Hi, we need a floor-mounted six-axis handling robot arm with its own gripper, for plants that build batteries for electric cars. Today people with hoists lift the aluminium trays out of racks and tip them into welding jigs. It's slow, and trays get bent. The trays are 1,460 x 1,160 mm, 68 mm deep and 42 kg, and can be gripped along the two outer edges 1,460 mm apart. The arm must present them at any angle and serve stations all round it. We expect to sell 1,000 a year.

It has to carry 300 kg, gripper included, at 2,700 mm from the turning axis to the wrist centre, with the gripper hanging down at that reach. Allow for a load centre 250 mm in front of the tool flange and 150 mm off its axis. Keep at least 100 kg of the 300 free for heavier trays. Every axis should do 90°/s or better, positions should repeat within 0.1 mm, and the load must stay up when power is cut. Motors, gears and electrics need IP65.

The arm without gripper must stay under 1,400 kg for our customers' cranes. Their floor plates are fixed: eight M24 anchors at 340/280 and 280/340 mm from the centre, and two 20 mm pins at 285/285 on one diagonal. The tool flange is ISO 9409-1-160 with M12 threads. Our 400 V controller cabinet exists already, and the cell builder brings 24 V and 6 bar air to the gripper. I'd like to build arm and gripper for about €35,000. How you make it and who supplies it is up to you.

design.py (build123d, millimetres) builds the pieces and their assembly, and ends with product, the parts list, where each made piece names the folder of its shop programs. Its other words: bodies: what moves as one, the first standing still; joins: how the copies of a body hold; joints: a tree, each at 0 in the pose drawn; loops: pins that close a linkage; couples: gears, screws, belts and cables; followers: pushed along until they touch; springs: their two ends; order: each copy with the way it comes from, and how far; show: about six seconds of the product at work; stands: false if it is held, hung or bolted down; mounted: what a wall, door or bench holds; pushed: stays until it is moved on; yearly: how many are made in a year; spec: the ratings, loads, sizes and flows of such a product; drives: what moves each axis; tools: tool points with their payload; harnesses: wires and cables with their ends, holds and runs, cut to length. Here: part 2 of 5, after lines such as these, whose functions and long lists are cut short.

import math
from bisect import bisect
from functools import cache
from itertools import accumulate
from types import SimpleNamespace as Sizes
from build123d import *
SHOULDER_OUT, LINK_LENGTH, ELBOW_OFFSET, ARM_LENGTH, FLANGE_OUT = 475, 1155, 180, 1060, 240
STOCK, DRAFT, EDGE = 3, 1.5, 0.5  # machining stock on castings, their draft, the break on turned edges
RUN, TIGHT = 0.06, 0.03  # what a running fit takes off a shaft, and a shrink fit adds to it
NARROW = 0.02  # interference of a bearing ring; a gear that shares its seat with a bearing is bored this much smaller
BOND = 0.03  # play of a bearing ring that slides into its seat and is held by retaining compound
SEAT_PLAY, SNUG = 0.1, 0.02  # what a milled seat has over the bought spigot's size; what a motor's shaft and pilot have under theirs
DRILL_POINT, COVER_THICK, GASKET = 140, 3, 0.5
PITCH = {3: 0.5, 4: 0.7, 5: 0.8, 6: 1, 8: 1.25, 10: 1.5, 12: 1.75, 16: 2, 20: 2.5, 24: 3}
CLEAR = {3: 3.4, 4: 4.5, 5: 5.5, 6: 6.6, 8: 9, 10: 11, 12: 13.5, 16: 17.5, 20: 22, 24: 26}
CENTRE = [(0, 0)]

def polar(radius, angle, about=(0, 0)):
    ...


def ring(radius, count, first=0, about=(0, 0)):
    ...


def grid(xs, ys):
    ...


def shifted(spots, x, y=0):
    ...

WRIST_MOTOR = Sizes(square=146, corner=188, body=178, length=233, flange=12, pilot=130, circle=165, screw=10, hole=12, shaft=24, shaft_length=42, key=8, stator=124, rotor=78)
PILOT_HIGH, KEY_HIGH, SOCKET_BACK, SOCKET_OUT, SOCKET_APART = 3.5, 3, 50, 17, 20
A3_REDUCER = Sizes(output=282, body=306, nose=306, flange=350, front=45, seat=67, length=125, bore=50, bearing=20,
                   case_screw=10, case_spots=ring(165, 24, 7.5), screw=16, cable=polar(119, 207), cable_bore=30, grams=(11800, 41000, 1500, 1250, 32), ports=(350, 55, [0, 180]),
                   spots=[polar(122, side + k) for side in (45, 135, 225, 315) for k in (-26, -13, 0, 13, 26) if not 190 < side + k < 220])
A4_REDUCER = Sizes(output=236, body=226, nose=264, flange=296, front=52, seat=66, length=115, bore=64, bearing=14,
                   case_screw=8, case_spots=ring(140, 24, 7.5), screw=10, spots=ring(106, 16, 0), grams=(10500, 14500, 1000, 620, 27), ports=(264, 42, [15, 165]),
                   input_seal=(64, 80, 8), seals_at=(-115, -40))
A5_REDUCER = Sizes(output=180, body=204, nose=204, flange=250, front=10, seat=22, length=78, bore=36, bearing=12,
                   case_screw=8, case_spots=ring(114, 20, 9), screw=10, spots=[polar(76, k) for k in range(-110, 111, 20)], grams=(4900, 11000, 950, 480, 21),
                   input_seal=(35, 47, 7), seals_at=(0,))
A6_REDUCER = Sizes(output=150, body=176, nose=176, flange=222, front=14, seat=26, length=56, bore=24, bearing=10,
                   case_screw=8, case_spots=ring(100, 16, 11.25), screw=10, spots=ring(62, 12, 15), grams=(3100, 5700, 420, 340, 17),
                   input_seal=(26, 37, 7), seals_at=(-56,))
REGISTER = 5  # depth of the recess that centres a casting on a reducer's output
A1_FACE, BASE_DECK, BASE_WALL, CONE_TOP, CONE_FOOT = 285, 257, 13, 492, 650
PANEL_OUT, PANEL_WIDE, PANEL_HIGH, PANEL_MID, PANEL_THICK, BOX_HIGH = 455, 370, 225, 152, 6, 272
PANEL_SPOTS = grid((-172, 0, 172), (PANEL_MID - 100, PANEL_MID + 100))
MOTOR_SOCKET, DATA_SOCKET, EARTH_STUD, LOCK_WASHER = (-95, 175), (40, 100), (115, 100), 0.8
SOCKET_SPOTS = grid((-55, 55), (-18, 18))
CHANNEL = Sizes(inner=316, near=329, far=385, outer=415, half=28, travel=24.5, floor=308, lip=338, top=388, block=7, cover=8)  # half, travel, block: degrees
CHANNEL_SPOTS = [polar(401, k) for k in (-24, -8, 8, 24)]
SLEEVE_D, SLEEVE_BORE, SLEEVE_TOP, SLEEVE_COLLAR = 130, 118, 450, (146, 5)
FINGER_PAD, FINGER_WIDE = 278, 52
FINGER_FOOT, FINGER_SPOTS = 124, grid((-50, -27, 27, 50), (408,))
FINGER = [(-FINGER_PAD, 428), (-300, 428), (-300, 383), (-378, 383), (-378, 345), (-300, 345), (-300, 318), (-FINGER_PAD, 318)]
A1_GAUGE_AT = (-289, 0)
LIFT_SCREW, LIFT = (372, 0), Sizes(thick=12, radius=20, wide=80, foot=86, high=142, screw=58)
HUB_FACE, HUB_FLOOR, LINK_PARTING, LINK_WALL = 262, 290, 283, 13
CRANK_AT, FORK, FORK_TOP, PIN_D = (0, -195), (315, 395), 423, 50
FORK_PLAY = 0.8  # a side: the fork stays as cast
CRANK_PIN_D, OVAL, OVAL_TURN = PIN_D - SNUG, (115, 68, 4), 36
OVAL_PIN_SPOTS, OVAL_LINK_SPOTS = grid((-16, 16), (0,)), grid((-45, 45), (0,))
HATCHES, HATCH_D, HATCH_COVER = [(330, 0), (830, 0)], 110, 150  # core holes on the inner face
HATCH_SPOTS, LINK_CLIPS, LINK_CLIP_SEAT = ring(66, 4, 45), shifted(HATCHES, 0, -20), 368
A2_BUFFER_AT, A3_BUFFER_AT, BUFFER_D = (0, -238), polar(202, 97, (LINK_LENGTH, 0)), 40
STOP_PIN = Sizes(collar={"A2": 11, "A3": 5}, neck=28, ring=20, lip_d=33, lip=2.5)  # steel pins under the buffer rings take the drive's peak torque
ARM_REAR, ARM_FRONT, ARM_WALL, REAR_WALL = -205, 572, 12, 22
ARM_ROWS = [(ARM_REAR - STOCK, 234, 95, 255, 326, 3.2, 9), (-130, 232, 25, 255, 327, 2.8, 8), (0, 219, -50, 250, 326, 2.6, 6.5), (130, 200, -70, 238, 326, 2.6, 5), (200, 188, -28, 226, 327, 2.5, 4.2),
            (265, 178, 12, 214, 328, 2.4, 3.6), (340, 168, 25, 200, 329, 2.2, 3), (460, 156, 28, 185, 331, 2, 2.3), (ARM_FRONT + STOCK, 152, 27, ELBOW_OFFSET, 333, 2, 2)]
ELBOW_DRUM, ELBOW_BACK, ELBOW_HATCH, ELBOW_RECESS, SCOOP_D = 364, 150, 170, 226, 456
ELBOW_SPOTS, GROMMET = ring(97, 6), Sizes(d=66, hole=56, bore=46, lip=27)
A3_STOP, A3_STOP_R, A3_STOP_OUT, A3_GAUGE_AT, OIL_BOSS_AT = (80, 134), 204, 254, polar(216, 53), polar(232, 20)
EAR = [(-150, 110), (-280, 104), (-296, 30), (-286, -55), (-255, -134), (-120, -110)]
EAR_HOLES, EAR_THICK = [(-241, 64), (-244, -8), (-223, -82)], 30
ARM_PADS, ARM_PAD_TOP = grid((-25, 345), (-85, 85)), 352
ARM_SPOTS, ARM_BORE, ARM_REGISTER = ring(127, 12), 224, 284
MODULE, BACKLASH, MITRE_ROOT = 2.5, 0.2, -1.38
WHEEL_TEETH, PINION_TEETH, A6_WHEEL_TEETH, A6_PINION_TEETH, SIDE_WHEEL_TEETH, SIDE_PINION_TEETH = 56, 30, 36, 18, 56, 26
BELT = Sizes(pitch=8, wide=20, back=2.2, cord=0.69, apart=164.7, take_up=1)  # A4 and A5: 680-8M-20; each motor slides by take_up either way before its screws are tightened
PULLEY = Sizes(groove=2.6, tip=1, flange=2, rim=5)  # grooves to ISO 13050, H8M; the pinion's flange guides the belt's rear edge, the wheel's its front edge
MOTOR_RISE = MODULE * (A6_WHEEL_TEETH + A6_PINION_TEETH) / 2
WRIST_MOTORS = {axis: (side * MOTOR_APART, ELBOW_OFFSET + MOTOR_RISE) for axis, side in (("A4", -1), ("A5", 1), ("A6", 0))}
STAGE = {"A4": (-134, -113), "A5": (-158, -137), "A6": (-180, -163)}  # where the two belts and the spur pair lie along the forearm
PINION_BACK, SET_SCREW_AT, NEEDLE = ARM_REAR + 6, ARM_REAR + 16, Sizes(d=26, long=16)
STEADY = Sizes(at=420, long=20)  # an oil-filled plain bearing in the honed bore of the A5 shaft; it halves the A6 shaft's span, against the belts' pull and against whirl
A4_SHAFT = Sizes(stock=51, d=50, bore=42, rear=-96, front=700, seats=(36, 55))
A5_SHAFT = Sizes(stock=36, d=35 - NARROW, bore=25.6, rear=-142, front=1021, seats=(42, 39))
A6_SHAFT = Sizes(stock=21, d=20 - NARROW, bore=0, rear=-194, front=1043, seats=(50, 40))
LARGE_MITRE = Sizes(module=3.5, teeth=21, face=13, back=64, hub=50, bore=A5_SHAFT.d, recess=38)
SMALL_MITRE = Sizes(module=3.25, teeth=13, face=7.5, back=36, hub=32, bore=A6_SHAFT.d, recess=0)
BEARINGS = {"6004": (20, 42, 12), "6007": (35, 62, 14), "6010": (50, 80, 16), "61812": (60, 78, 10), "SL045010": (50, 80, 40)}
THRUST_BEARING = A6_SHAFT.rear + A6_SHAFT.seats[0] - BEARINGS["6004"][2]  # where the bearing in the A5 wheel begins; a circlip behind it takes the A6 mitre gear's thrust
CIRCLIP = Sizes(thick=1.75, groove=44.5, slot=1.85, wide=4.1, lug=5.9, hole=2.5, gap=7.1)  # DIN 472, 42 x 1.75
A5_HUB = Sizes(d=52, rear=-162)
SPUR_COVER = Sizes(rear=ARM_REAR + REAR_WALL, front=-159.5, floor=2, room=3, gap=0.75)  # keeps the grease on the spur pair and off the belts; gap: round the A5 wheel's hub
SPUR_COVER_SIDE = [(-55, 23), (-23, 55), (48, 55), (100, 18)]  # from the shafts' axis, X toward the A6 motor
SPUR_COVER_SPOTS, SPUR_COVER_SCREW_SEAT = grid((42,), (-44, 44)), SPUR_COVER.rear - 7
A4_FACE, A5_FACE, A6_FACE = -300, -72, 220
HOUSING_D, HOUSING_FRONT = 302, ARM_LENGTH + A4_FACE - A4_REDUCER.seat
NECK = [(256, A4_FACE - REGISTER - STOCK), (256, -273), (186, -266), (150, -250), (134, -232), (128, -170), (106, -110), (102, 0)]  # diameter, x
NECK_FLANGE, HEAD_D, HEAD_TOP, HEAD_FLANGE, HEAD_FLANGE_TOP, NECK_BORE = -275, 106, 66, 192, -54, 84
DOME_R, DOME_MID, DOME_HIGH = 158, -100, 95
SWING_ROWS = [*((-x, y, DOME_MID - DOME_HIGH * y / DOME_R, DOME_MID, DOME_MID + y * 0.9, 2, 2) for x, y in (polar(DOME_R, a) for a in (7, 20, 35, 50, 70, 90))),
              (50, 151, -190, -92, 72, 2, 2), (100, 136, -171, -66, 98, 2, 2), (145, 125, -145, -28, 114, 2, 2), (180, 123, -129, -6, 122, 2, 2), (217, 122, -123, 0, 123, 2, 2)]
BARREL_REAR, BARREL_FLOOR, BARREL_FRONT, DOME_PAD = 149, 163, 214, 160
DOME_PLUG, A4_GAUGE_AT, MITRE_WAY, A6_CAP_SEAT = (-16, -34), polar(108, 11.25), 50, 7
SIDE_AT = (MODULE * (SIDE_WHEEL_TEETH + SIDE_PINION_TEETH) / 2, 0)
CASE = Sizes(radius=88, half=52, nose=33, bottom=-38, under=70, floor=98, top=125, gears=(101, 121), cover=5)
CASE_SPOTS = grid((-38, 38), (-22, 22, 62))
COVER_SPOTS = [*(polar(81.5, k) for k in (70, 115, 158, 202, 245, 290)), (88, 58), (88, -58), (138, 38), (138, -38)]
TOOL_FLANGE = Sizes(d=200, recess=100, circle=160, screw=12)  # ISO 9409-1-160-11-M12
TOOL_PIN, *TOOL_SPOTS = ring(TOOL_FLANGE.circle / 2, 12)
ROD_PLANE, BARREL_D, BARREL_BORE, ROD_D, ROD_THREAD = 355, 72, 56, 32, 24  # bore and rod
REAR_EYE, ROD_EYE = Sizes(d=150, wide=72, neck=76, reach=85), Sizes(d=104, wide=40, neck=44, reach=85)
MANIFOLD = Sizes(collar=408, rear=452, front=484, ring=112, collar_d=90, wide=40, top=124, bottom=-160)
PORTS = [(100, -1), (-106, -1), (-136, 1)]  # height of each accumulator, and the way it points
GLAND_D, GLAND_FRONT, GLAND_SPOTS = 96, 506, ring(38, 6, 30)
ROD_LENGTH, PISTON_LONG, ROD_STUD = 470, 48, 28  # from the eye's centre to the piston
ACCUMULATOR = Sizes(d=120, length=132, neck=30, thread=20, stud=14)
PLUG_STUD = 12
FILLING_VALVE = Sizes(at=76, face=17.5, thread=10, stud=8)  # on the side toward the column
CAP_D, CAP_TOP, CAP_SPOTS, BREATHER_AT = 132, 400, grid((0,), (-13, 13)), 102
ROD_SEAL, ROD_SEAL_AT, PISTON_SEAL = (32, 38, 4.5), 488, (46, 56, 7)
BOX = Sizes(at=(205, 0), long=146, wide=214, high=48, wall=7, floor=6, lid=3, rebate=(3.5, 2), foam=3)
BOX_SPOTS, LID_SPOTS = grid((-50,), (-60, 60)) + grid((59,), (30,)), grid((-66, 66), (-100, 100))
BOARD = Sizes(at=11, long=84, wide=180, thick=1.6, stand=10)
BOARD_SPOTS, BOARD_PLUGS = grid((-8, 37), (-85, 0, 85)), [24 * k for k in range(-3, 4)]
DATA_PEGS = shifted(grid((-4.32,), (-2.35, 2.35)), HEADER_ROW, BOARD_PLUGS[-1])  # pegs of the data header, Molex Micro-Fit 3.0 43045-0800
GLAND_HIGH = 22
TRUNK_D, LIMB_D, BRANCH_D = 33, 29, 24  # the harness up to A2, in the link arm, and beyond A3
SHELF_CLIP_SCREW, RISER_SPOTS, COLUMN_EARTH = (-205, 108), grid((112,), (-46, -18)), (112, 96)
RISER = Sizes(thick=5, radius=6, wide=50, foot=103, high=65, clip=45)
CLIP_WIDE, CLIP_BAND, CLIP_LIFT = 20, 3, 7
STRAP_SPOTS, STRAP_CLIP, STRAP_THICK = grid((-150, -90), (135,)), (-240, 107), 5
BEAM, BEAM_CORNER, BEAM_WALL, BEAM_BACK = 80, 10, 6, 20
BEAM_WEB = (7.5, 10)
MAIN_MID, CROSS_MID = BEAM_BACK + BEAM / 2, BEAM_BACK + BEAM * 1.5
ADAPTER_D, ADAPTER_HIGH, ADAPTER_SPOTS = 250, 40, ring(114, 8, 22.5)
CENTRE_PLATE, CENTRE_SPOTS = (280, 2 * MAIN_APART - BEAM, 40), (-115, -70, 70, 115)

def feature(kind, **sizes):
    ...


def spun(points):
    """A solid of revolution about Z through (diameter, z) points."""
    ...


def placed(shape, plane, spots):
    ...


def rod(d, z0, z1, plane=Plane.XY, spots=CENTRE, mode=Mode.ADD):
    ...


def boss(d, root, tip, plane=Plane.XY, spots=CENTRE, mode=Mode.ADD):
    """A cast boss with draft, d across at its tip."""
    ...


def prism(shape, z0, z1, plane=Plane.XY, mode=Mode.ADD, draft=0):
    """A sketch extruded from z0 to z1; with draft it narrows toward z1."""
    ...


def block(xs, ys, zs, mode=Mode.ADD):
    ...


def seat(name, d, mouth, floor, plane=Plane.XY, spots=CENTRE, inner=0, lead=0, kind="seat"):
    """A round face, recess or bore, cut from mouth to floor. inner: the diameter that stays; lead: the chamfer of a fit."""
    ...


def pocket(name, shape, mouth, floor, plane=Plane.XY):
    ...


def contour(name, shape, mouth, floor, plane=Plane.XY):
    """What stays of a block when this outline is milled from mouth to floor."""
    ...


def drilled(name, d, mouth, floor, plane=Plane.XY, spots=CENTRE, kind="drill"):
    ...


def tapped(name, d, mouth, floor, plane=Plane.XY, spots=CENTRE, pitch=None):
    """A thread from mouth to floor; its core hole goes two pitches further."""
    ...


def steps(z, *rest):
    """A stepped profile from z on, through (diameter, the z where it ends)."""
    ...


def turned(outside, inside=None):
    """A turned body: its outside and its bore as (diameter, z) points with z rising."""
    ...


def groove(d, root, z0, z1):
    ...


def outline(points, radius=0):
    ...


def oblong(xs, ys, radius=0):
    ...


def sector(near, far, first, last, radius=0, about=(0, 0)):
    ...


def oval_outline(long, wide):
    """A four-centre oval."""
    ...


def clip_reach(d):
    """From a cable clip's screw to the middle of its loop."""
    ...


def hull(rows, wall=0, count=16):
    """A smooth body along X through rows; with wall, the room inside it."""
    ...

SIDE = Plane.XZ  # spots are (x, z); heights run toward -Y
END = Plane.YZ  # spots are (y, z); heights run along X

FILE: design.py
@cache
def arm_skin():
    face = HUB_FACE - A3_REDUCER.seat + STOCK
    with BuildPart() as skin:
        add(hull(ARM_ROWS))
        add(placed(spun([(0, -face), (SCOOP_D - 10, -face), (SCOOP_D + 14, -face - 12), (SCOOP_D + 34, -face - 50), (0, -face - 50)]), SIDE, CENTRE), mode=Mode.SUBTRACT)  # scoop round the link's hub
        drum = spun([(0, -face), (ELBOW_DRUM - 4, -face), (ELBOW_DRUM + 6, 0), (ELBOW_DRUM - 4, ELBOW_BACK - 12), (0, ELBOW_BACK - 12)])
        add(placed(drum.fillet(35, [e for e in drum.edges().filter_by(GeomType.CIRCLE) if e.arc_center.Z > 1]), SIDE, CENTRE))
        boss(ELBOW_HATCH + 50, 100, ELBOW_BACK + STOCK, SIDE)
        prism(sector(A3_REDUCER.flange / 2 + 4, A3_STOP_R + 2, *A3_STOP, 6), 30 - face, -A3_STOP_OUT, SIDE, draft=DRAFT)
        prism(sector(190, 246, 46, 62, 8), -120, -face - 22, SIDE, draft=DRAFT)  # pad for the gauge cartridge
        boss(50, -60, -face + 14, SIDE, [OIL_BOSS_AT])
        for side in (1, -1):
            prism(outline(EAR, 28), 0, side * EAR_THICK / 2, SIDE, draft=DRAFT)  # ear for a counterweight
            for x, y in ARM_PADS[1::2]:
                prism(oblong((x - 22, x + 22), (270, ARM_PAD_TOP + 2 * STOCK), 6), 0, side * (y + 22), SIDE, draft=DRAFT)
    return skin.part


@cache
def arm_room():
    face, bore, wide = HUB_FACE - A3_REDUCER.seat, A3_REDUCER.body - 2 * STOCK, ELBOW_DRUM - 2 * ARM_WALL - 4
    recess = ELBOW_RECESS - 3 * STOCK  # the core also forms the cover's recess, so that its collar is no thicker than its flange
    with BuildPart() as room:
        add(hull([(ARM_REAR + REAR_WALL, 233, 74, *ARM_ROWS[0][3:]), *ARM_ROWS[1:-1], (ARM_FRONT - 36, 152, *ARM_ROWS[-1][2:])], ARM_WALL, 14))
        rod(SCOOP_D + 44, ARM_WALL - face, -300, SIDE, mode=Mode.SUBTRACT)
        rod(ELBOW_DRUM + 10, 30 - face, -300, SIDE, mode=Mode.SUBTRACT)
        rod(ELBOW_HATCH + 90, ELBOW_BACK - 24, 300, SIDE, mode=Mode.SUBTRACT)
        add(placed(spun([(0, -face - 40), (bore - 4, -face - 40), (bore, 32 - face), (wide, 46 - face), (wide, ELBOW_BACK - 50), (wide - 50, ELBOW_BACK - 26), (ELBOW_HATCH + 4, ELBOW_BACK - 26),
                         (ELBOW_HATCH + 3, ELBOW_BACK + STOCK), (recess, ELBOW_BACK + STOCK), (recess - 4, ELBOW_BACK + 70), (0, ELBOW_BACK + 70)]), SIDE, CENTRE))
        rod(ARM_BORE - 2 * STOCK, ARM_FRONT - 50, ARM_FRONT + 50, END, [(0, ELBOW_OFFSET)])
    return room.part


@cache
def make_forearm():
    face, axis, motors = A3_REDUCER.seat - HUB_FACE, [(0, ELBOW_OFFSET)], list(WRIST_MOTORS.values())
    with BuildPart() as arm:
        add(arm_skin())
        add(arm_room(), mode=Mode.SUBTRACT)
        seat("A3 face", A3_REDUCER.flange + 4, face - STOCK - 1, face, SIDE)
        seat("A3 bore", A3_REDUCER.body + SEAT_PLAY, face, face + 62, SIDE, lead=1)
        tapped("A3 case screws", 10, face, face + 21, SIDE, A3_REDUCER.case_spots)
        seat("gauge seat", 20, face - 26, face - 22, SIDE, [A3_GAUGE_AT])
        tapped("gauge cartridge", 8, face - 22, face - 8, SIDE, [A3_GAUGE_AT])
        seat("cover face", ELBOW_RECESS, ELBOW_BACK + 60, ELBOW_BACK, SIDE)
        tapped("cover screws", 6, ELBOW_BACK, ELBOW_BACK - 14, SIDE, ELBOW_SPOTS)
        drilled("ear holes", CLEAR[20], EAR_THICK / 2 + 1, -EAR_THICK / 2 - 1, SIDE, EAR_HOLES)
        pocket("motor face", oblong((-260, 260), (112, 350), 21), ARM_REAR - STOCK - 1, ARM_REAR, END)
        seat("outer motor bores", WRIST_MOTOR.pilot + 2 * BELT.take_up, ARM_REAR, STAGE["A4"][1] + 3, END, motors[:1], lead=1)
        seat("outer motor bores", WRIST_MOTOR.pilot + 2 * BELT.take_up, ARM_REAR, STAGE["A5"][1] + 3, END, motors[1:2], lead=1)
        seat("middle motor pilot", WRIST_MOTOR.pilot + SEAT_PLAY, ARM_REAR, ARM_REAR + 4, END, motors[2:], lead=1)
        seat("pinion way", 56, ARM_REAR + 4, ARM_REAR + REAR_WALL + 1, END, motors[2:])
        cover_spots = [(y, ELBOW_OFFSET + x) for x, y in SPUR_COVER_SPOTS]
        seat("spur cover counterbores", 11, ARM_REAR + 4, SPUR_COVER_SCREW_SEAT, END, cover_spots)
        drilled("spur cover screws", CLEAR[6], SPUR_COVER_SCREW_SEAT, SPUR_COVER.rear + 1, END, cover_spots)
        seat("bearing bore", BEARINGS["6004"][1] + SNUG, ARM_REAR, ARM_REAR + REAR_WALL + 1, END, axis, lead=0.5)  # the ring floats: warm, the arm grows 0.3 more than the shaft
        tapped("motor screws", 10, ARM_REAR, ARM_REAR + 20, END, [spot for at in motors for spot in ring(WRIST_MOTOR.circle / 2, 4, 45, at)])
        tapped("strap screws", 8, ARM_REAR, ARM_REAR + 17, END, STRAP_SPOTS)
        seat("wrist face", HOUSING_D + 20, ARM_FRONT + STOCK, ARM_FRONT, END, axis)
        seat("wrist register", ARM_REGISTER, ARM_FRONT, ARM_FRONT - REGISTER, END, axis, lead=1)
        seat("shaft way", ARM_BORE, ARM_FRONT - REGISTER, ARM_FRONT - 38, END, axis)
        tapped("wrist screws", 12, ARM_FRONT - REGISTER, ARM_FRONT - 30, END, shifted(ARM_SPOTS, *axis[0]))
        for x, y in ARM_PADS[1::2]:
            pocket("pad", oblong((x - 36, x + 36), (-y - 44, y + 44), 26), ARM_PAD_TOP + 2 * STOCK, ARM_PAD_TOP)
        tapped("pads", 12, ARM_PAD_TOP, ARM_PAD_TOP - 20, spots=ARM_PADS)
    return arm.part


@cache
def housing_skin():
    with BuildPart() as skin:
        rear, front, bore = ARM_FRONT - REGISTER - STOCK, HOUSING_FRONT + STOCK, A4_REDUCER.body - 2 * STOCK
        add(spun([(bore - 7, rear), (HOUSING_D + 2, rear), (HOUSING_D - 3, front), (bore, front)]))
    return skin.part


@cache
def make_wrist_housing():
    rear = ARM_FRONT - REGISTER
    with BuildPart() as housing:
        add(housing_skin())
        seat("rear face", HOUSING_D + 20, rear - STOCK, rear)
        seat("spigot", HOUSING_D + 50, rear, ARM_FRONT + 0.5, inner=ARM_REGISTER - 0.2)
        seat("front face", HOUSING_D + 20, HOUSING_FRONT + STOCK, HOUSING_FRONT)
        seat("rear bore", A4_REDUCER.body - 2, rear, rear + 74)
        seat("reducer bore", A4_REDUCER.body + SEAT_PLAY, HOUSING_FRONT, rear + 72, lead=1)
        seat("counterbores", 20, HOUSING_FRONT, rear + 28, spots=ARM_SPOTS)
        drilled("arm screws", CLEAR[12], rear, rear + 29, spots=ARM_SPOTS)
        tapped("A4 case screws", 8, HOUSING_FRONT, HOUSING_FRONT - 19, spots=A4_REDUCER.case_spots)
    return housing.part


@cache
def wrist_body_skin():
    with BuildPart() as skin:
        neck = spun([(0, NECK[0][1]), *NECK, (0, 0)])
        add(placed(neck.fillet(30, [e for e in neck.edges().filter_by(GeomType.CIRCLE) if NECK[2][1] + 1 < e.arc_center.Z < -1]), END, CENTRE))
        low = A5_FACE - REGISTER - STOCK
        add(spun([(0, low), (HEAD_FLANGE, low), (HEAD_FLANGE, HEAD_FLANGE_TOP + 1), (HEAD_D + 10, HEAD_FLANGE_TOP + 8), (HEAD_D, HEAD_FLANGE_TOP + 13), (HEAD_D, HEAD_TOP + STOCK), (0, HEAD_TOP + STOCK)]))
    return skin.part


@cache
def wrist_body_room():
    with BuildPart() as room:
        bore = NECK_BORE - 2 * STOCK
        add(placed(spun([(0, A4_FACE - 50), (bore, A4_FACE - 50), (bore, A4_FACE + 56), (100, A4_FACE + 74), (96, -170), (NECK_BORE, -130), (NECK_BORE, 0), (0, 0)]), END, CENTRE))
        add(spun([(0, A5_FACE - 50), (NECK_BORE + 2, A5_FACE - 50), (NECK_BORE + 2, 44), (64, 50), (64, HEAD_TOP + 40), (0, HEAD_TOP + 40)]))
    return room.part


@cache
def make_wrist_body():
    with BuildPart() as body:
        add(wrist_body_skin())
        add(wrist_body_room(), mode=Mode.SUBTRACT)
        seat("A4 rim", NECK[0][0] + 16, A4_FACE - REGISTER - STOCK, A4_FACE - REGISTER, END)
        seat("A4 register", A4_REDUCER.output + SEAT_PLAY, A4_FACE - REGISTER, A4_FACE, END, lead=1)
        seat("sleeve collar", NECK_BORE + 18, A4_FACE, A4_FACE + 6, END)
        seat("sleeve bore", NECK_BORE, A4_FACE + 6, A4_FACE + 66, END, lead=1)
        drilled("A4 output screws", CLEAR[10], A4_FACE, NECK_FLANGE + 1, END, A4_REDUCER.spots)
        tapped("gauge cartridge", 8, A4_FACE, NECK_FLANGE + 7, END, [A4_GAUGE_AT])
        seat("screw face", NECK[0][0] + 2, NECK_FLANGE + 10, NECK_FLANGE, END, inner=192, kind="back")
        seat("A5 rim", HEAD_FLANGE + 16, A5_FACE - REGISTER - STOCK, A5_FACE - 3)
        seat("A5 register", A5_REDUCER.output + SEAT_PLAY, A5_FACE - 3, A5_FACE, lead=0.5)
        drilled("A5 output screws", CLEAR[10], A5_FACE, HEAD_FLANGE_TOP + 7, spots=A5_REDUCER.spots)
        seat("head face", HEAD_D + 12, HEAD_TOP + STOCK, HEAD_TOP)
        seat("bearing bore", BEARINGS["61812"][1] - NARROW, HEAD_TOP, HEAD_TOP - 10, lead=0.5)
        seat("bearing shoulder", 72, HEAD_TOP - 10, 44)
        seat("screw seats", 18, HEAD_FLANGE_TOP + 8, HEAD_FLANGE_TOP, spots=A5_REDUCER.spots)
    return body.part


@cache
def swing_skin():
    face, rear = A5_FACE - A5_REDUCER.seat + STOCK, BARREL_REAR
    with BuildPart() as skin:
        add(hull(SWING_ROWS, count=20))
        prism(outline([(-200, -200), (rear + 55, -200), (rear, -104), (rear, 104), (rear + 55, 200), (-200, 200)]), face, 200, mode=Mode.SUBTRACT)  # the fork in which the wrist body's head lies
        for side in (1, -1):
            prism(oblong((-28, 28), (face - 34, face - 4), 8), side * 120, side * (DOME_PAD + STOCK), SIDE, draft=DRAFT)  # pads for the gauge cartridges
    return skin.part


@cache
def swing_room():
    with BuildPart() as room:
        bore, floor = A5_REDUCER.body - 2 * STOCK, A5_FACE - A5_REDUCER.length
        add(spun([(0, floor - 30), (90, floor - 25), (160, floor - 14), (bore, floor), (bore, A5_FACE + 10), (0, A5_FACE + 10)]))
        rod(A6_REDUCER.body - 2 * STOCK, BARREL_FLOOR + STOCK, BARREL_FRONT + 50, END)
    return room.part


@cache
def make_swing_housing():
    face, ledge = A5_FACE - A5_REDUCER.seat, A6_FACE - A6_REDUCER.seat
    with BuildPart() as swing:
        add(swing_skin())
        add(swing_room(), mode=Mode.SUBTRACT)
        pocket("A5 face", oblong((-190, BARREL_REAR - 10), (-190, 190), 41), face + STOCK, face)
        seat("A5 bore", A5_REDUCER.body + SEAT_PLAY, face, A5_FACE - A5_REDUCER.length - 2, lead=1)
        tapped("A5 case screws", 8, face, face - 16, spots=A5_REDUCER.case_spots)
        seat("front face", 262, BARREL_FRONT + STOCK, BARREL_FRONT, END)
        seat("A6 ledge", A6_REDUCER.flange + 3, BARREL_FRONT, ledge, END)
        seat("A6 bore", A6_REDUCER.body + SEAT_PLAY, ledge, BARREL_FLOOR, END, lead=1)
        seat("mitre way", MITRE_WAY, BARREL_FLOOR, BARREL_REAR - 1, END)
        tapped("A6 case screws", 8, ledge, ledge - 16, END, A6_REDUCER.case_spots)
        seat("counterbores", 14.5, BARREL_FLOOR, BARREL_FLOOR - 8, END, CASE_SPOTS)
        drilled("gear case screws", CLEAR[8], BARREL_FLOOR - 8, BARREL_REAR - 1, END, CASE_SPOTS)
        top = DOME_MID - DOME_HIGH
        seat("plug seat", 24, top, top + 7, spots=[DOME_PLUG])
        tapped("oil plug", 10, top + 7, top + 22, spots=[DOME_PLUG], pitch=1)
        seat("drain seat", 36, top + 20, DOME_MID - 22, spots=[(-DOME_R + 22, 0)])
        for side in (1, -1):
            pocket("pad", oblong((-44, 44), (face - 46, face + 14), 12), side * (DOME_PAD + STOCK), side * DOME_PAD, SIDE)
            tapped("pad", 8, side * DOME_PAD, side * (DOME_PAD - 13), SIDE, grid((-18, 0, 18), (face - 16,)))
    return swing.part


def case_outline(less=0):
    """The gear case from the side: round about A5, tapering to the swing housing."""
    radius = CASE.radius - less
    with BuildSketch() as sketch:
        with BuildLine():
            ThreePointArc(polar(radius, 76), (-radius, 0), polar(radius, -76))
            Polyline(polar(radius, -76), (BARREL_REAR + 2.5 - 2 * less, less - CASE.half), (BARREL_REAR + 2.5 - 2 * less, CASE.half - less), polar(radius, 76))
        make_face()
        fillet(sketch.vertices().group_by(Axis.X)[-1], 5)
    return sketch.sketch


@cache
def gear_case_skin():
    x = SIDE_AT[0]
    with BuildPart() as skin:
        prism(case_outline(-1.5), CASE.under, CASE.top + STOCK, draft=DRAFT)
        with BuildSketch() as nose:
            with BuildLine():
                radius = CASE.nose + 1
                ThreePointArc(polar(radius, 135, SIDE_AT), (x - radius, 0), polar(radius, -135, SIDE_AT))
                Polyline(polar(radius, -135, SIDE_AT), (x + 2, -50), (BARREL_REAR + 5.5, -50), (BARREL_REAR + 5.5, 50), (x + 2, 50), polar(radius, 135, SIDE_AT))
            make_face()
        prism(nose.sketch, CASE.under, CASE.bottom - STOCK, draft=DRAFT)
        boss(72, CASE.under, HEAD_TOP - 10 - STOCK)
    return skin.part


@cache
def gear_case_room():
    top, bore = CASE.top + 30, BEARINGS["6004"][1] - 6 - 2 * STOCK
    with BuildPart() as room:
        for at, teeth, mouth, end in (((0, 0), SIDE_WHEEL_TEETH, bore, HEAD_TOP - 36), (SIDE_AT, SIDE_PINION_TEETH, MITRE_WAY - 2 * STOCK, CASE.bottom - 26)):
            d = MODULE * (teeth + 1)
            add(placed(spun([(0, end), (mouth - 4, end), (mouth - 1, end + 24), (mouth, HEAD_TOP - 12), (bore, HEAD_TOP - 11.9), (bore, CASE.floor + STOCK), (d, CASE.floor + STOCK), (d, CASE.top + STOCK), (d - 3, top), (0, top)]), Plane.XY, [at]))
    return room.part


@cache
def make_gear_case():
    low, (_, bore, wide) = HEAD_TOP - 10, BEARINGS["6004"]
    with BuildPart() as case:
        add(gear_case_skin())
        add(gear_case_room(), mode=Mode.SUBTRACT)
        pocket("cover face", oblong((-110, 180), (-110, 110), 41), CASE.top + STOCK, CASE.top)
        for at, teeth in (((0, 0), SIDE_WHEEL_TEETH), (SIDE_AT, SIDE_PINION_TEETH)):
            seat("gear room", MODULE * (teeth + 2) + 5, CASE.top, CASE.floor, spots=[at])
            seat("upper bearing", bore - NARROW, CASE.floor, CASE.floor - wide, spots=[at], lead=0.5)
            seat("bearing shoulders", bore - 6, CASE.floor - wide, low - STOCK - 1, spots=[at])
        tapped("cover screws", 6, CASE.top, CASE.top - 14, spots=COVER_SPOTS)
        seat("spigot end", 80, low - STOCK, low)
        seat("spigot", 108, low, HEAD_TOP, inner=BEARINGS["61812"][0] + NARROW)
        seat("spigot shoulder", 108, HEAD_TOP, CASE.under + 2, inner=65)
        pocket("nose end", oblong((55, 175), (-66, 66), 21), CASE.bottom - STOCK, CASE.bottom)
        seat("mitre room", MITRE_WAY, CASE.bottom, low, spots=[SIDE_AT], lead=1)
        seat("lower bearings", bore - NARROW, low, low + wide, spots=[(0, 0), SIDE_AT], lead=0.5)
        pocket("joint face", oblong((-80, 80), (-65, 150), 41), BARREL_REAR + 2 * STOCK, BARREL_REAR, END)
        seat("mitre way", MITRE_WAY - 1, BARREL_REAR, SIDE_AT[0], END)
        tapped("joint screws", 8, BARREL_REAR, BARREL_REAR - 17, END, CASE_SPOTS)
    return case.part


def box_mouth(more=0):
    x, y, cut = BOX.long / 2 - BOX.wall + more, BOX.wide / 2 - BOX.wall + more, 14 + 0.6 * more
    return outline([(a * sx, b * sy) for sx, sy, turn in ((1, 1, 1), (-1, 1, -1), (-1, -1, 1), (1, -1, -1)) for a, b in ((x, y - cut), (x - cut, y))[::turn]], 6 + more)


@cache
def box_skin():
    with BuildPart() as skin:
        prism(oblong((-BOX.long / 2 - 1, BOX.long / 2 + 1), (-BOX.wide / 2 - 1, BOX.wide / 2 + 1), 9), -2, BOX.high + 2, draft=DRAFT)
        prism(box_mouth(), BOX.high + 2, BOX.floor + 2, mode=Mode.SUBTRACT, draft=DRAFT)
    return skin.part


@cache
def make_resolver_box():
    wall = -BOX.long / 2
    with BuildPart() as box:
        add(box_skin())
        around = oblong((wall - 22, 22 - wall), (-BOX.wide / 2 - 22, BOX.wide / 2 + 22), 41)
        pocket("underside", around, -2, 0)
        drilled("box screws", CLEAR[6], 0, BOX.floor + 3, spots=BOX_SPOTS)
        tapped("standoffs", 3, 0, BOX.floor + 3, spots=shifted(BOARD_SPOTS, BOARD.at))
        pocket("lid face", around, BOX.high + 2, BOX.high)
        pocket("gasket rebate", box_mouth(BOX.rebate[0]), BOX.high, BOX.high - BOX.rebate[1])
        seat("screw seats", 11, BOX.floor + 3, BOX.floor, spots=BOX_SPOTS + shifted(BOARD_SPOTS, BOARD.at))
        tapped("lid screws", 4, BOX.high, BOX.high - 10, spots=LID_SPOTS)
        seat("gland seats", 20, wall - 2, wall + 0.5, END, grid(BOARD_PLUGS, (GLAND_HIGH,)))
        tapped("glands", 12, wall + 0.5, wall + 12, END, grid(BOARD_PLUGS, (GLAND_HIGH,)), pitch=1.5)
    return box.part


# ================================================================ gears and shafts
def half_gap(module, pitch, radius):
    """Half the angle between two involute flanks of 20 degrees at a radius."""
    roll = lambda r: math.tan(a := math.acos(min(pitch * math.cos(math.radians(20)) / r, 1))) - a
    return math.degrees((math.pi * module / 2 + BACKLASH) / (2 * pitch) - roll(pitch) + roll(radius))


def tooth_gaps(teeth, z0, z1):
    """Spur teeth; one is centred on +X."""
    pitch = MODULE * teeth / 2
    base, root, tip = pitch * math.cos(math.radians(20)), pitch - 1.25 * MODULE, pitch + MODULE + 0.2
    flank = lambda r, side: polar(r, 180 / teeth + side * half_gap(MODULE, pitch, r))
    start = max(base, root)
    with BuildSketch() as gap:
        with BuildLine():
            for side in (1, -1):
                ThreePointArc(flank(start, side), flank((start + tip) / 2 - 0.4, side), flank(tip, side))
                if root < base:
                    Line(flank(root, side), flank(base, side))
            Line(flank(root, 1), flank(root, -1))
            Polyline(flank(tip, 1), polar(tip + 2, 180 / teeth), flank(tip, -1))
        make_face()
    cutter = Solid.extrude(gap.face().moved(Pos(0, 0, z0)), (0, 0, z1 - z0))
    add([cutter.moved(Rot(0, 0, k * 360 / teeth)) for k in range(teeth)], mode=Mode.SUBTRACT)
    feature("hob", teeth=teeth, z0=z0, z1=z1)


def tip_d(teeth):
    return MODULE * (teeth + 2)


def pulley_d(teeth):
    return round(BELT.pitch * teeth / math.pi - 2 * BELT.cord, 2)


def flange_d(teeth):
    return round(pulley_d(teeth)) + 2 * PULLEY.rim


def groove_flank(teeth):
    """Three points of the rounded tip beside a pulley's groove on +X, from the outside inward."""
    centres = pulley_d(teeth) / 2 - PULLEY.tip
    turn = 2 * math.degrees(math.asin((PULLEY.groove + PULLEY.tip) / (2 * centres)))
    return [polar(PULLEY.tip, a, polar(centres, turn)) for a in (turn, -45, turn / 2 - 90)]


def belt_grooves(teeth, mouth, floor):
    """The toothed face of a pulley, from its open end down to its flange."""
    d, flank = pulley_d(teeth), groove_flank(teeth)
    other = [(x, -y) for x, y in flank]
    add(spun([(d, floor), (flange_d(teeth) + 2, floor), (flange_d(teeth) + 2, mouth), (d, mouth)]), mode=Mode.SUBTRACT)
    with BuildSketch() as gap:
        with BuildLine():
            for side in (flank, other):
                ThreePointArc(*side)
            ThreePointArc(flank[-1], (d / 2 - PULLEY.tip - PULLEY.groove, 0), other[-1])
            Polyline(flank[0], (d / 2 + 1, flank[0][1]), (d / 2 + 1, other[0][1]), other[0])
        make_face()
    cutter = Solid.extrude(gap.face().moved(Pos(0, 0, floor)), (0, 0, mouth - floor))
    add([cutter.moved(Rot(0, 0, k * 360 / teeth)) for k in range(teeth)], mode=Mode.SUBTRACT)
    feature("pulley", name="belt face", plane=Plane.XY, spots=CENTRE, teeth=teeth, d=d + 50, inner=d, lead=0, mouth=mouth, floor=floor)


def keyway(wide, reach, z0, z1):
    block((0, reach), (-wide / 2, wide / 2), (z0, z1), Mode.SUBTRACT)
    feature("keyway", wide=wide, reach=reach, z0=z0, z1=z1)

def motor_pinion(axis, teeth, hub):
    (z0, z1), m, belted = STAGE[axis], WRIST_MOTOR, axis != "A6"
    end = min(ARM_REAR + m.shaft_length + 2, z1)
    rim, back = (flange_d(teeth), z0 - PULLEY.flange) if belted else (tip_d(teeth), z0)
    with BuildPart() as pinion:
        turned(steps(PINION_BACK, (hub, back), (rim, z1)), steps(PINION_BACK, (m.shaft, end), *[(m.shaft + 10, z1)] * (end < z1)))
        keyway(m.key, m.shaft / 2 + KEY_HIGH + 0.3, PINION_BACK, end)
        tapped("set screw", 6, -hub / 2, 3 - m.shaft / 2, END, [(0, SET_SCREW_AT)])
        if belted:
            belt_grooves(teeth, z1, z0)
        else:
            tooth_gaps(teeth, z0, z1)
    return pinion.part


@cache
def make_a4_pinion():
    return motor_pinion("A4", PINION_TEETH, 48)


@cache
def make_a5_pinion():
    return motor_pinion("A5", PINION_TEETH, 48)


@cache
def make_a6_pinion():
    return motor_pinion("A6", A6_PINION_TEETH, 38)


@cache
def make_a4_wheel():
    (z0, z1), (_, seat_d, wide) = STAGE["A4"], BEARINGS["6010"]
    with BuildPart() as wheel:
        turned(steps(z0, (flange_d(WHEEL_TEETH), z1 + PULLEY.flange), (94, z1 + 8), (72, A4_SHAFT.rear + 36)),
               steps(z0, (seat_d + BOND, z0 + wide), (seat_d - 7, z0 + wide + 2), (A4_SHAFT.d + 4, A4_SHAFT.rear), (A4_SHAFT.d, A4_SHAFT.rear + 36)))
        belt_grooves(WHEEL_TEETH, z0, z1)
    return wheel.part


@cache
def make_a5_wheel():
    (z0, z1), (_, seat_d, wide), end = STAGE["A5"], BEARINGS["6004"], A4_SHAFT.rear - 4
    with BuildPart() as wheel:
        turned(steps(A5_HUB.rear, (A5_HUB.d, z0), (flange_d(WHEEL_TEETH), z1 + PULLEY.flange), (57, STAGE["A4"][0]), (BEARINGS["6010"][0] + NARROW, end)),
               steps(A5_HUB.rear, (seat_d - NARROW, THRUST_BEARING + wide), (A5_SHAFT.d, end)))
        groove(seat_d - NARROW, CIRCLIP.groove, THRUST_BEARING - CIRCLIP.slot, THRUST_BEARING)
        belt_grooves(WHEEL_TEETH, z0, z1)
    return wheel.part


@cache
def make_a6_wheel():
    z0, z1 = STAGE["A6"]
    with BuildPart() as wheel:
        turned(steps(z0 - 2, (26, z0), (tip_d(A6_WHEEL_TEETH), z1), (26, THRUST_BEARING)), steps(z0 - 2, (A6_SHAFT.d, THRUST_BEARING)))
        tooth_gaps(A6_WHEEL_TEETH, z0, z1)
    return wheel.part


@cache
def make_spur_cover():
    c, floor = SPUR_COVER, SPUR_COVER.front - SPUR_COVER.floor
    with BuildPart() as cover:
        contour("outline", outline(SPUR_COVER_SIDE + [(x, -y) for x, y in SPUR_COVER_SIDE[::-1]], 12), c.rear, c.front)
        seat("wheel room", tip_d(A6_WHEEL_TEETH) + 2 * c.room, c.rear, floor)
        seat("pinion room", tip_d(A6_PINION_TEETH) + 2 * c.room, c.rear, floor, spots=[(MOTOR_RISE, 0)])
        seat("hub way", A5_HUB.d + 2 * c.gap, floor, c.front + 1)
        tapped("cover screws", 6, c.rear, c.rear + 12, spots=SPUR_COVER_SPOTS)
    return cover.part


def side_gear(teeth):
    z0, z1 = CASE.gears
    with BuildPart() as gear:
        turned(steps(CASE.floor, (30, z0), (tip_d(teeth), z1)), steps(CASE.floor, (SMALL_MITRE.bore, z1)))
        keyway(6, SMALL_MITRE.bore / 2 + 2.8, CASE.floor, z1)
        tooth_gaps(teeth, z0, z1)
    return gear.part


@cache
def make_side_wheel():
    return side_gear(SIDE_WHEEL_TEETH)


@cache
def make_side_pinion():
    return side_gear(SIDE_PINION_TEETH)


def mitre_flank(gear):
    """Three points of a tooth gap's flank at the heel: half its width, and the height over the pitch cone."""
    pitch = gear.module * gear.teeth / math.sqrt(2)  # of the spur gear on the back cone
    points = [polar(r, half_gap(gear.module, pitch, r)) for r in (pitch + high * gear.module for high in (-0.9, 0, 1.2))]
    return [(y, x - pitch) for x, y in points]


def mitre_point(gear, across, high, share=1):
    """Where that lies on the gear, at this share of the way from the apex to the heel, for a gap on -X."""
    radius = gear.module * gear.teeth / 2
    return Vector(-radius - high / math.sqrt(2), across, radius - high / math.sqrt(2)) * share


def mitre_toe(gear):
    return 1 - gear.face * math.sqrt(2) / (gear.module * gear.teeth)


def mitre_gear(gear):
    """A straight bevel gear of a pair 1 : 1; the apex of its cone is the origin."""
    m, toe = gear.module, mitre_toe(gear)
    rim = [mitre_point(gear, 0, high * m, share) for high, share in ((-1.7, toe), (1, toe), (1, 1), (-1.7, 1))]
    rim = [(round(-2 * p.X, 1), round(p.Z, 1)) for p in rim]
    with BuildPart() as mitre:
        bore = steps(rim[0][1], *[(gear.recess, SMALL_MITRE.back + 2)] * bool(gear.recess), (gear.bore, gear.back))
        turned([*rim[1:], *steps(rim[-1][1], (gear.hub, gear.back))], [rim[1], rim[0], *bore])
        flank, wires = mitre_flank(gear), []
        for share in (toe - 0.05, 1.05):
            sides = [[mitre_point(gear, side * across, high, share) for across, high in flank] for side in (1, -1)]
            wires.append(Wire([Edge.make_three_point_arc(*sides[0]), Edge.make_line(sides[0][2], sides[1][2]), Edge.make_three_point_arc(*sides[1][::-1]),
                               Edge.make_three_point_arc(sides[1][0], mitre_point(gear, 0, MITRE_ROOT * m, share), sides[0][0])]))
        gap = Solid.make_loft(wires, ruled=True)
        add([gap.moved(Rot(0, 0, k * 360 / gear.teeth)) for k in range(gear.teeth)], mode=Mode.SUBTRACT)
        feature("mitre", gear=gear, plane=Plane.XY, mouth=rim[1][1], floor=rim[-1][1])
    return mitre.part


@cache
def make_a5_mitre_gear():
    return mitre_gear(LARGE_MITRE)


@cache
def make_a6_mitre_gear():
    return mitre_gear(SMALL_MITRE)


def connecting_shaft(shaft):
    with BuildPart() as piece:
        outside = steps(shaft.rear, (shaft.d + TIGHT, shaft.rear + shaft.seats[0]), (shaft.stock, shaft.front - shaft.seats[1]), (shaft.d + TIGHT, shaft.front))
        add(spun([(shaft.bore, shaft.rear), *outside, (shaft.bore, shaft.front)]))
    return piece.part


@cache
def make_a4_connecting_shaft():
    return connecting_shaft(A4_SHAFT)


@cache
def make_a5_connecting_shaft():
    with BuildPart() as piece:
        add(connecting_shaft(A5_SHAFT))
        rod(NEEDLE.d, A5_SHAFT.front - NEEDLE.long, A5_SHAFT.front, mode=Mode.SUBTRACT)
    return piece.part


@cache
def make_a6_connecting_shaft():
    return connecting_shaft(A6_SHAFT)


@cache
def make_steady_ring():
    with BuildPart() as steady:
        turned(steps(0, (A5_SHAFT.bore - RUN, STEADY.long)), steps(0, (A6_SHAFT.stock + 0.1, STEADY.long)))
    return steady.part


def key_outline():
    with BuildSketch() as key:
        with Locations((0, sum(CASE.gears) / 2 - 1)):
            SlotOverall(16, 6, rotation=90)
    return key.sketch


@cache
def make_cross_shaft():
    d = SMALL_MITRE.bore + TIGHT
    with BuildPart() as shaft:
        turned(steps(17, (d, SMALL_MITRE.back), (26, HEAD_TOP - 10), (d, CASE.gears[1])))
        pocket("keyway", key_outline(), d / 2 + 1, SMALL_MITRE.bore / 2 - 3.5, END)
    return shaft.part


@cache
def make_bearing_sleeve():
    front, (_, seat_d, wide) = -LARGE_MITRE.back, BEARINGS["6007"]
    with BuildPart() as sleeve:
        turned(steps(A4_FACE, (NECK_BORE + 14, A4_FACE + 6), (NECK_BORE + TIGHT, A4_FACE + 50), (74, front - 1)), steps(A4_FACE, (54, front - wide), (seat_d - NARROW, front - 1)))
    return sleeve.part


@cache
def make_tool_flange():
    rear = A6_FACE - 4
    with BuildPart() as flange:
        turned(steps(rear, (TOOL_FLANGE.d, FLANGE_OUT)), steps(rear, (A6_REDUCER.output, A6_FACE), (50, FLANGE_OUT - 8), (TOOL_FLANGE.recess, FLANGE_OUT)))
        seat("counterbores", 17, FLANGE_OUT, FLANGE_OUT - 11, spots=A6_REDUCER.spots)
        drilled("output screws", CLEAR[10], FLANGE_OUT - 11, A6_FACE - 1, spots=A6_REDUCER.spots)
        tapped("tool screws", TOOL_FLANGE.screw, FLANGE_OUT, rear - 4, spots=TOOL_SPOTS)
        drilled("pin hole", 12, FLANGE_OUT, rear - 1, spots=[TOOL_PIN], kind="ream")
    return flange.part


@cache
def make_gauge_cartridge():
    with BuildPart() as cartridge:
        turned(steps(-10, (8, 0), (16, 12), (13, 20)), steps(-10, (3, 20)))
        groove(8, 6.2, -2.5, 0)
        feature("thread", d=8, pitch=PITCH[8], tip=-10, end=-2.5)
    return cartridge.part


# ================================================================ counterbalance
def eye_skin(eye):
    with BuildPart() as skin:
        with BuildSketch(mode=Mode.PRIVATE) as side:
            Circle(eye.d / 2)
            Rectangle(eye.neck, eye.reach + STOCK, align=(Align.CENTER, Align.MIN))
            fillet(side.vertices().filter_by(lambda v: 1 < v.Y < eye.reach), 12)
        for out in (eye.wide / 2 + STOCK, -eye.wide / 2 - STOCK):
            prism(side.sketch, 0, out, SIDE, draft=DRAFT)
            boss(BEARINGS["SL045010"][1] - 3 * STOCK, out, 0, SIDE, mode=Mode.SUBTRACT)
    return skin.part


def machined_eye(eye):
    half = eye.wide / 2
    with BuildPart() as piece:
        add(eye_skin(eye))
        for side in (1, -1):
            pocket("side", oblong((-eye.d / 2 - 15, eye.d / 2 + 15), (-eye.d / 2 - 15, eye.reach + 20), 33), side * (half + STOCK), side * half, SIDE)
        seat("bearing bore", BEARINGS["SL045010"][1] - 2 * NARROW, half, -half - STOCK - 1, SIDE, lead=1)
        pocket("neck face", oblong((-eye.neck / 2 - 15, eye.neck / 2 + 15), (-half - 15, half + 15), 33), eye.reach + STOCK, eye.reach)
    return piece.part


@cache
def make_rear_eye():
    return machined_eye(REAR_EYE)


@cache
def make_rod_eye():
    with BuildPart() as eye:
        add(machined_eye(ROD_EYE))
        tapped("rod", ROD_THREAD, ROD_EYE.reach, ROD_EYE.reach - ROD_STUD - 4, pitch=2)
    return eye.part


@cache
def make_cylinder_barrel():
    with BuildPart() as barrel:
        with BuildSketch(Plane.XY.offset(REAR_EYE.reach)):
            Circle(BARREL_D / 2)
            Circle(BARREL_BORE / 2, mode=Mode.SUBTRACT)
        extrude(amount=MANIFOLD.rear - 2 - REAR_EYE.reach)
        seat("breather seat", 18, BARREL_D / 2, BARREL_D / 2 - 1.5, END, [(0, BREATHER_AT)])
        tapped("breather", 10, BARREL_D / 2 - 1.5, BARREL_BORE / 2 - 3, END, [(0, BREATHER_AT)], pitch=1)
    return barrel.part


@cache
def manifold_skin():
    m = MANIFOLD
    with BuildPart() as skin:
        with BuildSketch(mode=Mode.PRIVATE) as bar:
            add(oblong((m.bottom - STOCK, m.top + STOCK), (-m.wide / 2, m.wide / 2), 6))
            Circle(m.ring / 2)
            fillet(bar.vertices().filter_by(lambda v: abs(v.X) < m.ring / 2), 14)
        prism(bar.sketch, m.rear - STOCK, m.front + STOCK, draft=DRAFT)
        boss(m.collar_d, m.rear - STOCK, m.collar)
    return skin.part


@cache
def manifold_room():
    with BuildPart() as room:
        for end in (MANIFOLD.collar - 25, MANIFOLD.front + 28):
            boss(BARREL_BORE - 3 * STOCK, MANIFOLD.rear - STOCK, end)
    return room.part


@cache
def make_manifold():
    m = MANIFOLD
    with BuildPart() as manifold:
        add(manifold_skin())
        add(manifold_room(), mode=Mode.SUBTRACT)
        pocket("front face", oblong((m.bottom - 15, m.top + 15), (-m.ring / 2 - 5, m.ring / 2 + 5), 33), m.front + STOCK, m.front)
        seat("port faces", m.wide + 26, m.rear - STOCK, m.rear, spots=[(x, 0) for x, way in PORTS if way < 0])  # the upper one runs out over the bar's end
        seat("barrel socket", BARREL_D + 0.1, m.collar, m.rear - 2, lead=1)
        seat("gland bore", BARREL_BORE, m.front, m.rear - 3, lead=1)
        tapped("gland screws", 8, m.front, m.front - 21, spots=GLAND_SPOTS)
        middle = [(0, (m.rear + m.front) / 2)]
        for end in (m.top, m.bottom):
            seat("end face", m.wide + 24, end + math.copysign(STOCK, end), end, END, middle)
            drilled("oil gallery", 11, end, math.copysign(BARREL_BORE / 2 - 1, end), END, middle)
            tapped("gauge and bursting disc", 12, end, end - math.copysign(PLUG_STUD + 1.5, end), END, middle, pitch=1)
        for x, way in PORTS:
            face = m.front if way > 0 else m.rear
            tapped("accumulator port", ACCUMULATOR.thread, face, face - way * (ACCUMULATOR.stud + 2.5), spots=[(x, 0)], pitch=1.5)
        valve, port = FILLING_VALVE, shifted(middle, FILLING_VALVE.at)
        seat("valve seat", 22, -m.wide / 2 - 1, -valve.face, SIDE, port)
        tapped("filling valve", valve.thread, -valve.face, 0, SIDE, port, pitch=1)
    return manifold.part


@cache
def make_rod_gland():
    rear = MANIFOLD.front - 10
    with BuildPart() as gland:
        turned(steps(rear, (BARREL_BORE - RUN, MANIFOLD.front), (GLAND_D, GLAND_FRONT)), steps(rear, (ROD_D, GLAND_FRONT)))
        groove(BARREL_BORE, BARREL_BORE - 4, rear + 3, rear + 6.5)
        groove(ROD_D, ROD_SEAL[1], ROD_SEAL_AT, ROD_SEAL_AT + ROD_SEAL[2] + 0.3)
        drilled("gland screws", CLEAR[8], GLAND_FRONT, MANIFOLD.front - 1, spots=GLAND_SPOTS)
    return gland.part


@cache
def make_piston():
    with BuildPart() as piston:
        turned([(BARREL_BORE - 2, 0), (BARREL_BORE - RUN, 2), (BARREL_BORE - RUN, PISTON_LONG - 2), (BARREL_BORE - 2, PISTON_LONG)])
        groove(BARREL_BORE, PISTON_SEAL[0], 16, 16 + PISTON_SEAL[2] + 0.5)
        tapped("rod", ROD_THREAD, PISTON_LONG, PISTON_LONG - ROD_STUD - 4, pitch=2)  # blind, so that no oil passes along the thread
    return piston.part


@cache
def make_piston_rod():
    rear, front = -ROD_LENGTH, -ROD_EYE.reach
    with BuildPart() as piece:
        turned(steps(rear - ROD_STUD, (ROD_THREAD, rear), (ROD_D - RUN, front), (ROD_THREAD, front + ROD_STUD)))
        for shoulder, way in ((rear, -1), (front, 1)):
            groove(ROD_THREAD, ROD_THREAD - 3, *sorted((shoulder, shoulder + way * 4)))
            feature("thread", d=ROD_THREAD, pitch=2, tip=shoulder + way * ROD_STUD, end=shoulder + way * 4)
    return piece.part


@cache
def make_rear_pivot_pin():
    face, half = ROD_PLANE - REAR_EYE.wide / 2 - STOCK, BEARINGS["SL045010"][2] / 2
    with BuildPart() as pin:
        turned(steps(face - 72, (PIN_D + 2 * TIGHT, face), (58, ROD_PLANE - half), (PIN_D, ROD_PLANE + half)))
        tapped("cap screws", 10, ROD_PLANE + half, ROD_PLANE - 4, spots=CAP_SPOTS)
    return pin.part


@cache
def make_pivot_cap():
    hub, under = ROD_PLANE + BEARINGS["SL045010"][2] / 2, ROD_PLANE + REAR_EYE.wide / 2 + 1
    with BuildPart() as cap:
        turned(steps(hub, (58, under), (CAP_D, CAP_TOP)))
        drilled("cap screws", CLEAR[10], CAP_TOP, hub - 1, spots=CAP_SPOTS)
    return cap.part


@cache
def make_crank_pin():
    with BuildPart() as pin:
        turned(steps(FORK[0] - 32, (CRANK_PIN_D, FORK_TOP - 3)))
        tapped("plate screws", 8, FORK_TOP - 3, FORK_TOP - 20, spots=OVAL_PIN_SPOTS)
    return pin.part


@cache
def make_crank_spacer():
    with BuildPart() as spacer:
        long = (FORK[1] - FORK[0] - BEARINGS["SL045010"][2]) / 2 - FORK_PLAY
        turned(steps(0, (58, long)), steps(0, (PIN_D + 0.2, long)))
    return spacer.part


# ================================================================ stops, covers and brackets
def plate(shape, thick, *holes, taps=()):
    """A flat piece from z = 0 up. holes: (diameter, spots) or sketches that the laser cuts out; taps: (thread, spots)."""
    with BuildPart() as piece:
        with BuildSketch() as flat:
            add(shape)
            for hole in holes:
                if isinstance(hole, tuple):
                    with Locations(*hole[1]):
                        Circle(hole[0] / 2, mode=Mode.SUBTRACT)
                else:
                    add(hole, mode=Mode.SUBTRACT)
        extrude(amount=thick)
        feature("blank", shape=flat.sketch, thick=thick)
        for thread, spots in taps:
            tapped("threads", thread, thick, -1, spots=spots, pitch=1 if thread > 16 else None)
    return piece.part


def disc(d):
    with BuildSketch() as sketch:
        Circle(d / 2)
    return sketch.sketch


def angle(sizes, foot, upright, wide):
    """A sheet with one square bend along X: the foot lies on z = 0 and runs to +Y, the upright stands on y = 0. Both outlines begin where the bend ends."""
    outer = sizes.radius + sizes.thick
    with BuildPart() as piece:
        prism(foot, 0, sizes.thick)
        prism(upright, 0, -sizes.thick, SIDE)
        prism(sector(sizes.radius, outer, 180, 270, about=(outer, outer)), -wide / 2, wide / 2, END)
        feature("angle", foot=foot, upright=upright, wide=wide, thick=sizes.thick, radius=sizes.radius)
    return piece.part


def leg(sizes, wide, long, corner, d=0, spots=()):
    with BuildSketch() as sketch:
        add(oblong((-wide / 2, wide / 2), (sizes.radius + sizes.thick, long)))
        fillet(sketch.vertices().group_by(Axis.Y)[-1], corner)
        if spots:
            with Locations(*spots):
                Circle(d / 2, mode=Mode.SUBTRACT)
    return sketch.sketch


@cache
def make_lifting_bracket():
    return angle(LIFT, leg(LIFT, LIFT.wide, LIFT.foot, 10, CLEAR[20], [(0, LIFT.screw)]), leg(LIFT, LIFT.wide, LIFT.high, 25, 40, [(0, LIFT.high - 40)]), LIFT.wide)


@cache
def make_riser_bracket():
    out = TRUNK_D / 2 + CLIP_LIFT
    spots = [(y + clip_reach(TRUNK_D), x - out) for x, y in RISER_SPOTS]
    return angle(RISER, leg(RISER, RISER.wide, RISER.foot, 5, CLEAR[8], spots), leg(RISER, RISER.wide, RISER.high, 8, CLEAR[8], [(0, RISER.clip)]), RISER.wide)


@cache
def make_cable_strap():
    (y, z), (last, row) = STRAP_CLIP, STRAP_SPOTS[-1]
    return plate(outline([(last + 15, row + 16), (y - 15, row + 16), (y - 15, z - 15), (y + 15, z - 15), (y + 30, row - 16), (last + 15, row - 16)], 5), STRAP_THICK, (CLEAR[8], [*STRAP_SPOTS, STRAP_CLIP]))


@cache
def make_oval_plate():
    return plate(oval_outline(*OVAL[:2]), OVAL[2], (CLEAR[8], OVAL_PIN_SPOTS + OVAL_LINK_SPOTS))


@cache
def make_stop_cover():
    return plate(sector(CHANNEL.inner, CHANNEL.outer, -CHANNEL.half, CHANNEL.half, 6), CHANNEL.cover, (CLEAR[8], CHANNEL_SPOTS))  # holds the block's heel down with 4 kN


@cache
def make_connector_plate():
    y, z = MOTOR_SOCKET
    return plate(oblong((-PANEL_WIDE / 2, PANEL_WIDE / 2), (PANEL_MID - PANEL_HIGH / 2, PANEL_MID + PANEL_HIGH / 2), 8), PANEL_THICK, (CLEAR[6], PANEL_SPOTS),
                 oblong((y - 46, y + 46), (z - 18, z + 18), 3), (CLEAR[8], [EARTH_STUD]), taps=[(5, shifted(SOCKET_SPOTS, y, z)), (20, [DATA_SOCKET])])


@cache
def make_link_cover():
    return plate(disc(HATCH_COVER), COVER_THICK, (CLEAR[6], HATCH_SPOTS))


@cache
def make_elbow_cover():
    return plate(disc(ELBOW_HATCH + 46), COVER_THICK, (CLEAR[6], ELBOW_SPOTS), (GROMMET.hole, CENTRE))


@cache
def make_wrist_side_cover():
    return plate(case_outline(), CASE.cover, (CLEAR[6], COVER_SPOTS))


@cache
def make_resolver_box_lid():
    return plate(oblong((-BOX.long / 2, BOX.long / 2), (-BOX.wide / 2, BOX.wide / 2), 8), BOX.lid, (CLEAR[4], LID_SPOTS))


@cache
def make_lid_gasket():
    return plate(box_mouth(BOX.rebate[0] - 0.2), BOX.foam, box_mouth())


@cache
def make_side_cover_gasket():
    with BuildSketch() as rooms:
        for centre, teeth in (((0, 0), SIDE_WHEEL_TEETH), (SIDE_AT, SIDE_PINION_TEETH)):
            with Locations(centre):
                Circle(tip_d(teeth) / 2)
    return plate(case_outline(), GASKET, rooms.sketch, (CLEAR[6], COVER_SPOTS))


@cache
def make_elbow_gasket():
    return plate(disc(ELBOW_HATCH + 46), GASKET, (ELBOW_HATCH + 4, CENTRE), (CLEAR[6], ELBOW_SPOTS))


@cache
def make_resolver_board():
    return plate(oblong((-BOARD.long / 2, BOARD.long / 2), (-BOARD.wide / 2, BOARD.wide / 2)), BOARD.thick, (3.2, BOARD_SPOTS), (3, DATA_PEGS))


@cache
def finger_skin():
    (back, top), (front, _), *middle, (_, low), _ = FINGER
    with BuildPart() as skin:
        side = outline([(back + STOCK, top), (front - STOCK, top), *((x - STOCK * (x == front), z) for x, z in middle), (front - STOCK, low - STOCK), (back + STOCK, low - STOCK)], 4)
        foot = oblong((front - STOCK, back + STOCK), (middle[-1][1], top), 4)
        for way in (1, -1):
            prism(side, 0, way * FINGER_WIDE / 2, SIDE, draft=DRAFT)
            prism(foot, 0, way * FINGER_FOOT / 2, SIDE, draft=DRAFT)
    return skin.part


@cache
def make_stop_finger():
    (back, top), (front, _), (_, low) = *FINGER[:2], FINGER[-1]
    with BuildPart() as finger:
        add(finger_skin())
        pocket("back", oblong((-82, 82), (low - 20, top + 20), 33), back + STOCK, back, END)
        seat("screw seats", 20, front - STOCK, front, END, FINGER_SPOTS)
        seat("gauge face", 76, low - STOCK, low, spots=[A1_GAUGE_AT])
        drilled("screws", CLEAR[12], -FINGER_PAD, FINGER[1][0] - 1, END, FINGER_SPOTS)
        tapped("gauge cartridge", 8, FINGER[-1][1], FINGER[-1][1] + 14, spots=[A1_GAUGE_AT])
    return finger.part


@cache
def make_trailing_stop():
    with BuildPart() as stop:
        contour("outline", sector(CHANNEL.near + 0.4, CHANNEL.far - 0.4, -CHANNEL.block, CHANNEL.block, 11), CHANNEL.top - 0.8, CHANNEL.floor)
    return stop.part


def stop_pin_long(axis):
    return STOP_PIN.collar[axis] + STOP_PIN.ring + STOP_PIN.lip


def stop_pin(axis, bore=None):
    collar = STOP_PIN.collar[axis]
    turned(steps(0, (BUFFER_D - 0.2, collar), (STOP_PIN.lip_d, stop_pin_long(axis))), bore and steps(0, (bore, stop_pin_long(axis))))
    groove(STOP_PIN.lip_d, STOP_PIN.neck, collar, collar + STOP_PIN.ring)


@cache
def make_a2_stop_pin():
    with BuildPart() as pin:
        stop_pin("A2", CLEAR[16])
    return pin.part


@cache
def make_a3_stop_pin():
    with BuildPart() as pin:
        stop_pin("A3")
        tapped("screw", 16, 0, stop_pin_long("A3") + 5)
    return pin.part


@cache
def make_cable_sleeve():
    with BuildPart() as sleeve:
        foot, (collar_d, collar) = BASE_DECK - STOCK - 4, SLEEVE_COLLAR  # the collar is shut in under the A1 reducer
        turned(steps(foot, (SLEEVE_D - 0.5, A1_FACE - collar), (collar_d - 1, A1_FACE - 0.15), (SLEEVE_D - 0.5, SLEEVE_TOP)), steps(foot, (SLEEVE_BORE, SLEEVE_TOP)))
    return sleeve.part


# ================================================================ gripper
@cache
def make_gripper_adapter():
    with BuildPart() as adapter:
        turned(steps(-6, (TOOL_FLANGE.recess - RUN, 0), (TOOL_FLANGE.d + 10, 12), (ADAPTER_D, ADAPTER_HIGH)), steps(-6, (50, ADAPTER_HIGH)))
        seat("counterbores", 20, ADAPTER_HIGH, 20, spots=TOOL_SPOTS)
        drilled("flange screws", CLEAR[12], 20, -1, spots=TOOL_SPOTS)
        drilled("pin hole", 12.2, ADAPTER_HIGH, -1, spots=[TOOL_PIN])
        tapped("plate screws", 12, ADAPTER_HIGH, 8, spots=ADAPTER_SPOTS)
    return adapter.part


@cache
def make_centre_plate():
    x, y, top = CENTRE_PLATE[0] / 2, CENTRE_PLATE[1] / 2, ADAPTER_HIGH + CENTRE_PLATE[2]
    with BuildPart() as piece:
        contour("outline", oblong((-x, x), (-y, y), 10), top, ADAPTER_HIGH)
        seat("window", 130, top, ADAPTER_HIGH - 1)
        drilled("adapter screws", CLEAR[12], top, ADAPTER_HIGH - 1, spots=ADAPTER_SPOTS)
        for side in (1, -1):
            tapped("beam screws", 10, side * y, side * (y - 23), SIDE, grid(CENTRE_SPOTS, (MAIN_MID,)))
    return piece.part


def beam_section(less=0):
    """The corners of the beams' eight-sided section."""
    a, b = BEAM / 2 - less, BEAM / 2 - BEAM_CORNER - less * 0.4
    return [(a, b), (b, a), (-b, a), (-a, b), (-a, -b), (-b, -a), (b, -a), (a, -b)]


def beam_chambers():
    """The nine chambers between the four webs that bear the through bolts."""
    (a, b), (near, far) = beam_section(BEAM_WALL)[0], BEAM_WEB
    quarter = [[(far, -near), (a, -near), (a, near), (far, near)], [(far, far), (a, far), (a, b), (b, a), (far, a)]]
    return [[(near, near), (-near, near), (-near, -near), (near, -near)],
            *([(c * x - s * y, s * x + c * y) for x, y in chamber] for c, s in ((1, 0), (0, 1), (-1, 0), (0, -1)) for chamber in quarter)]
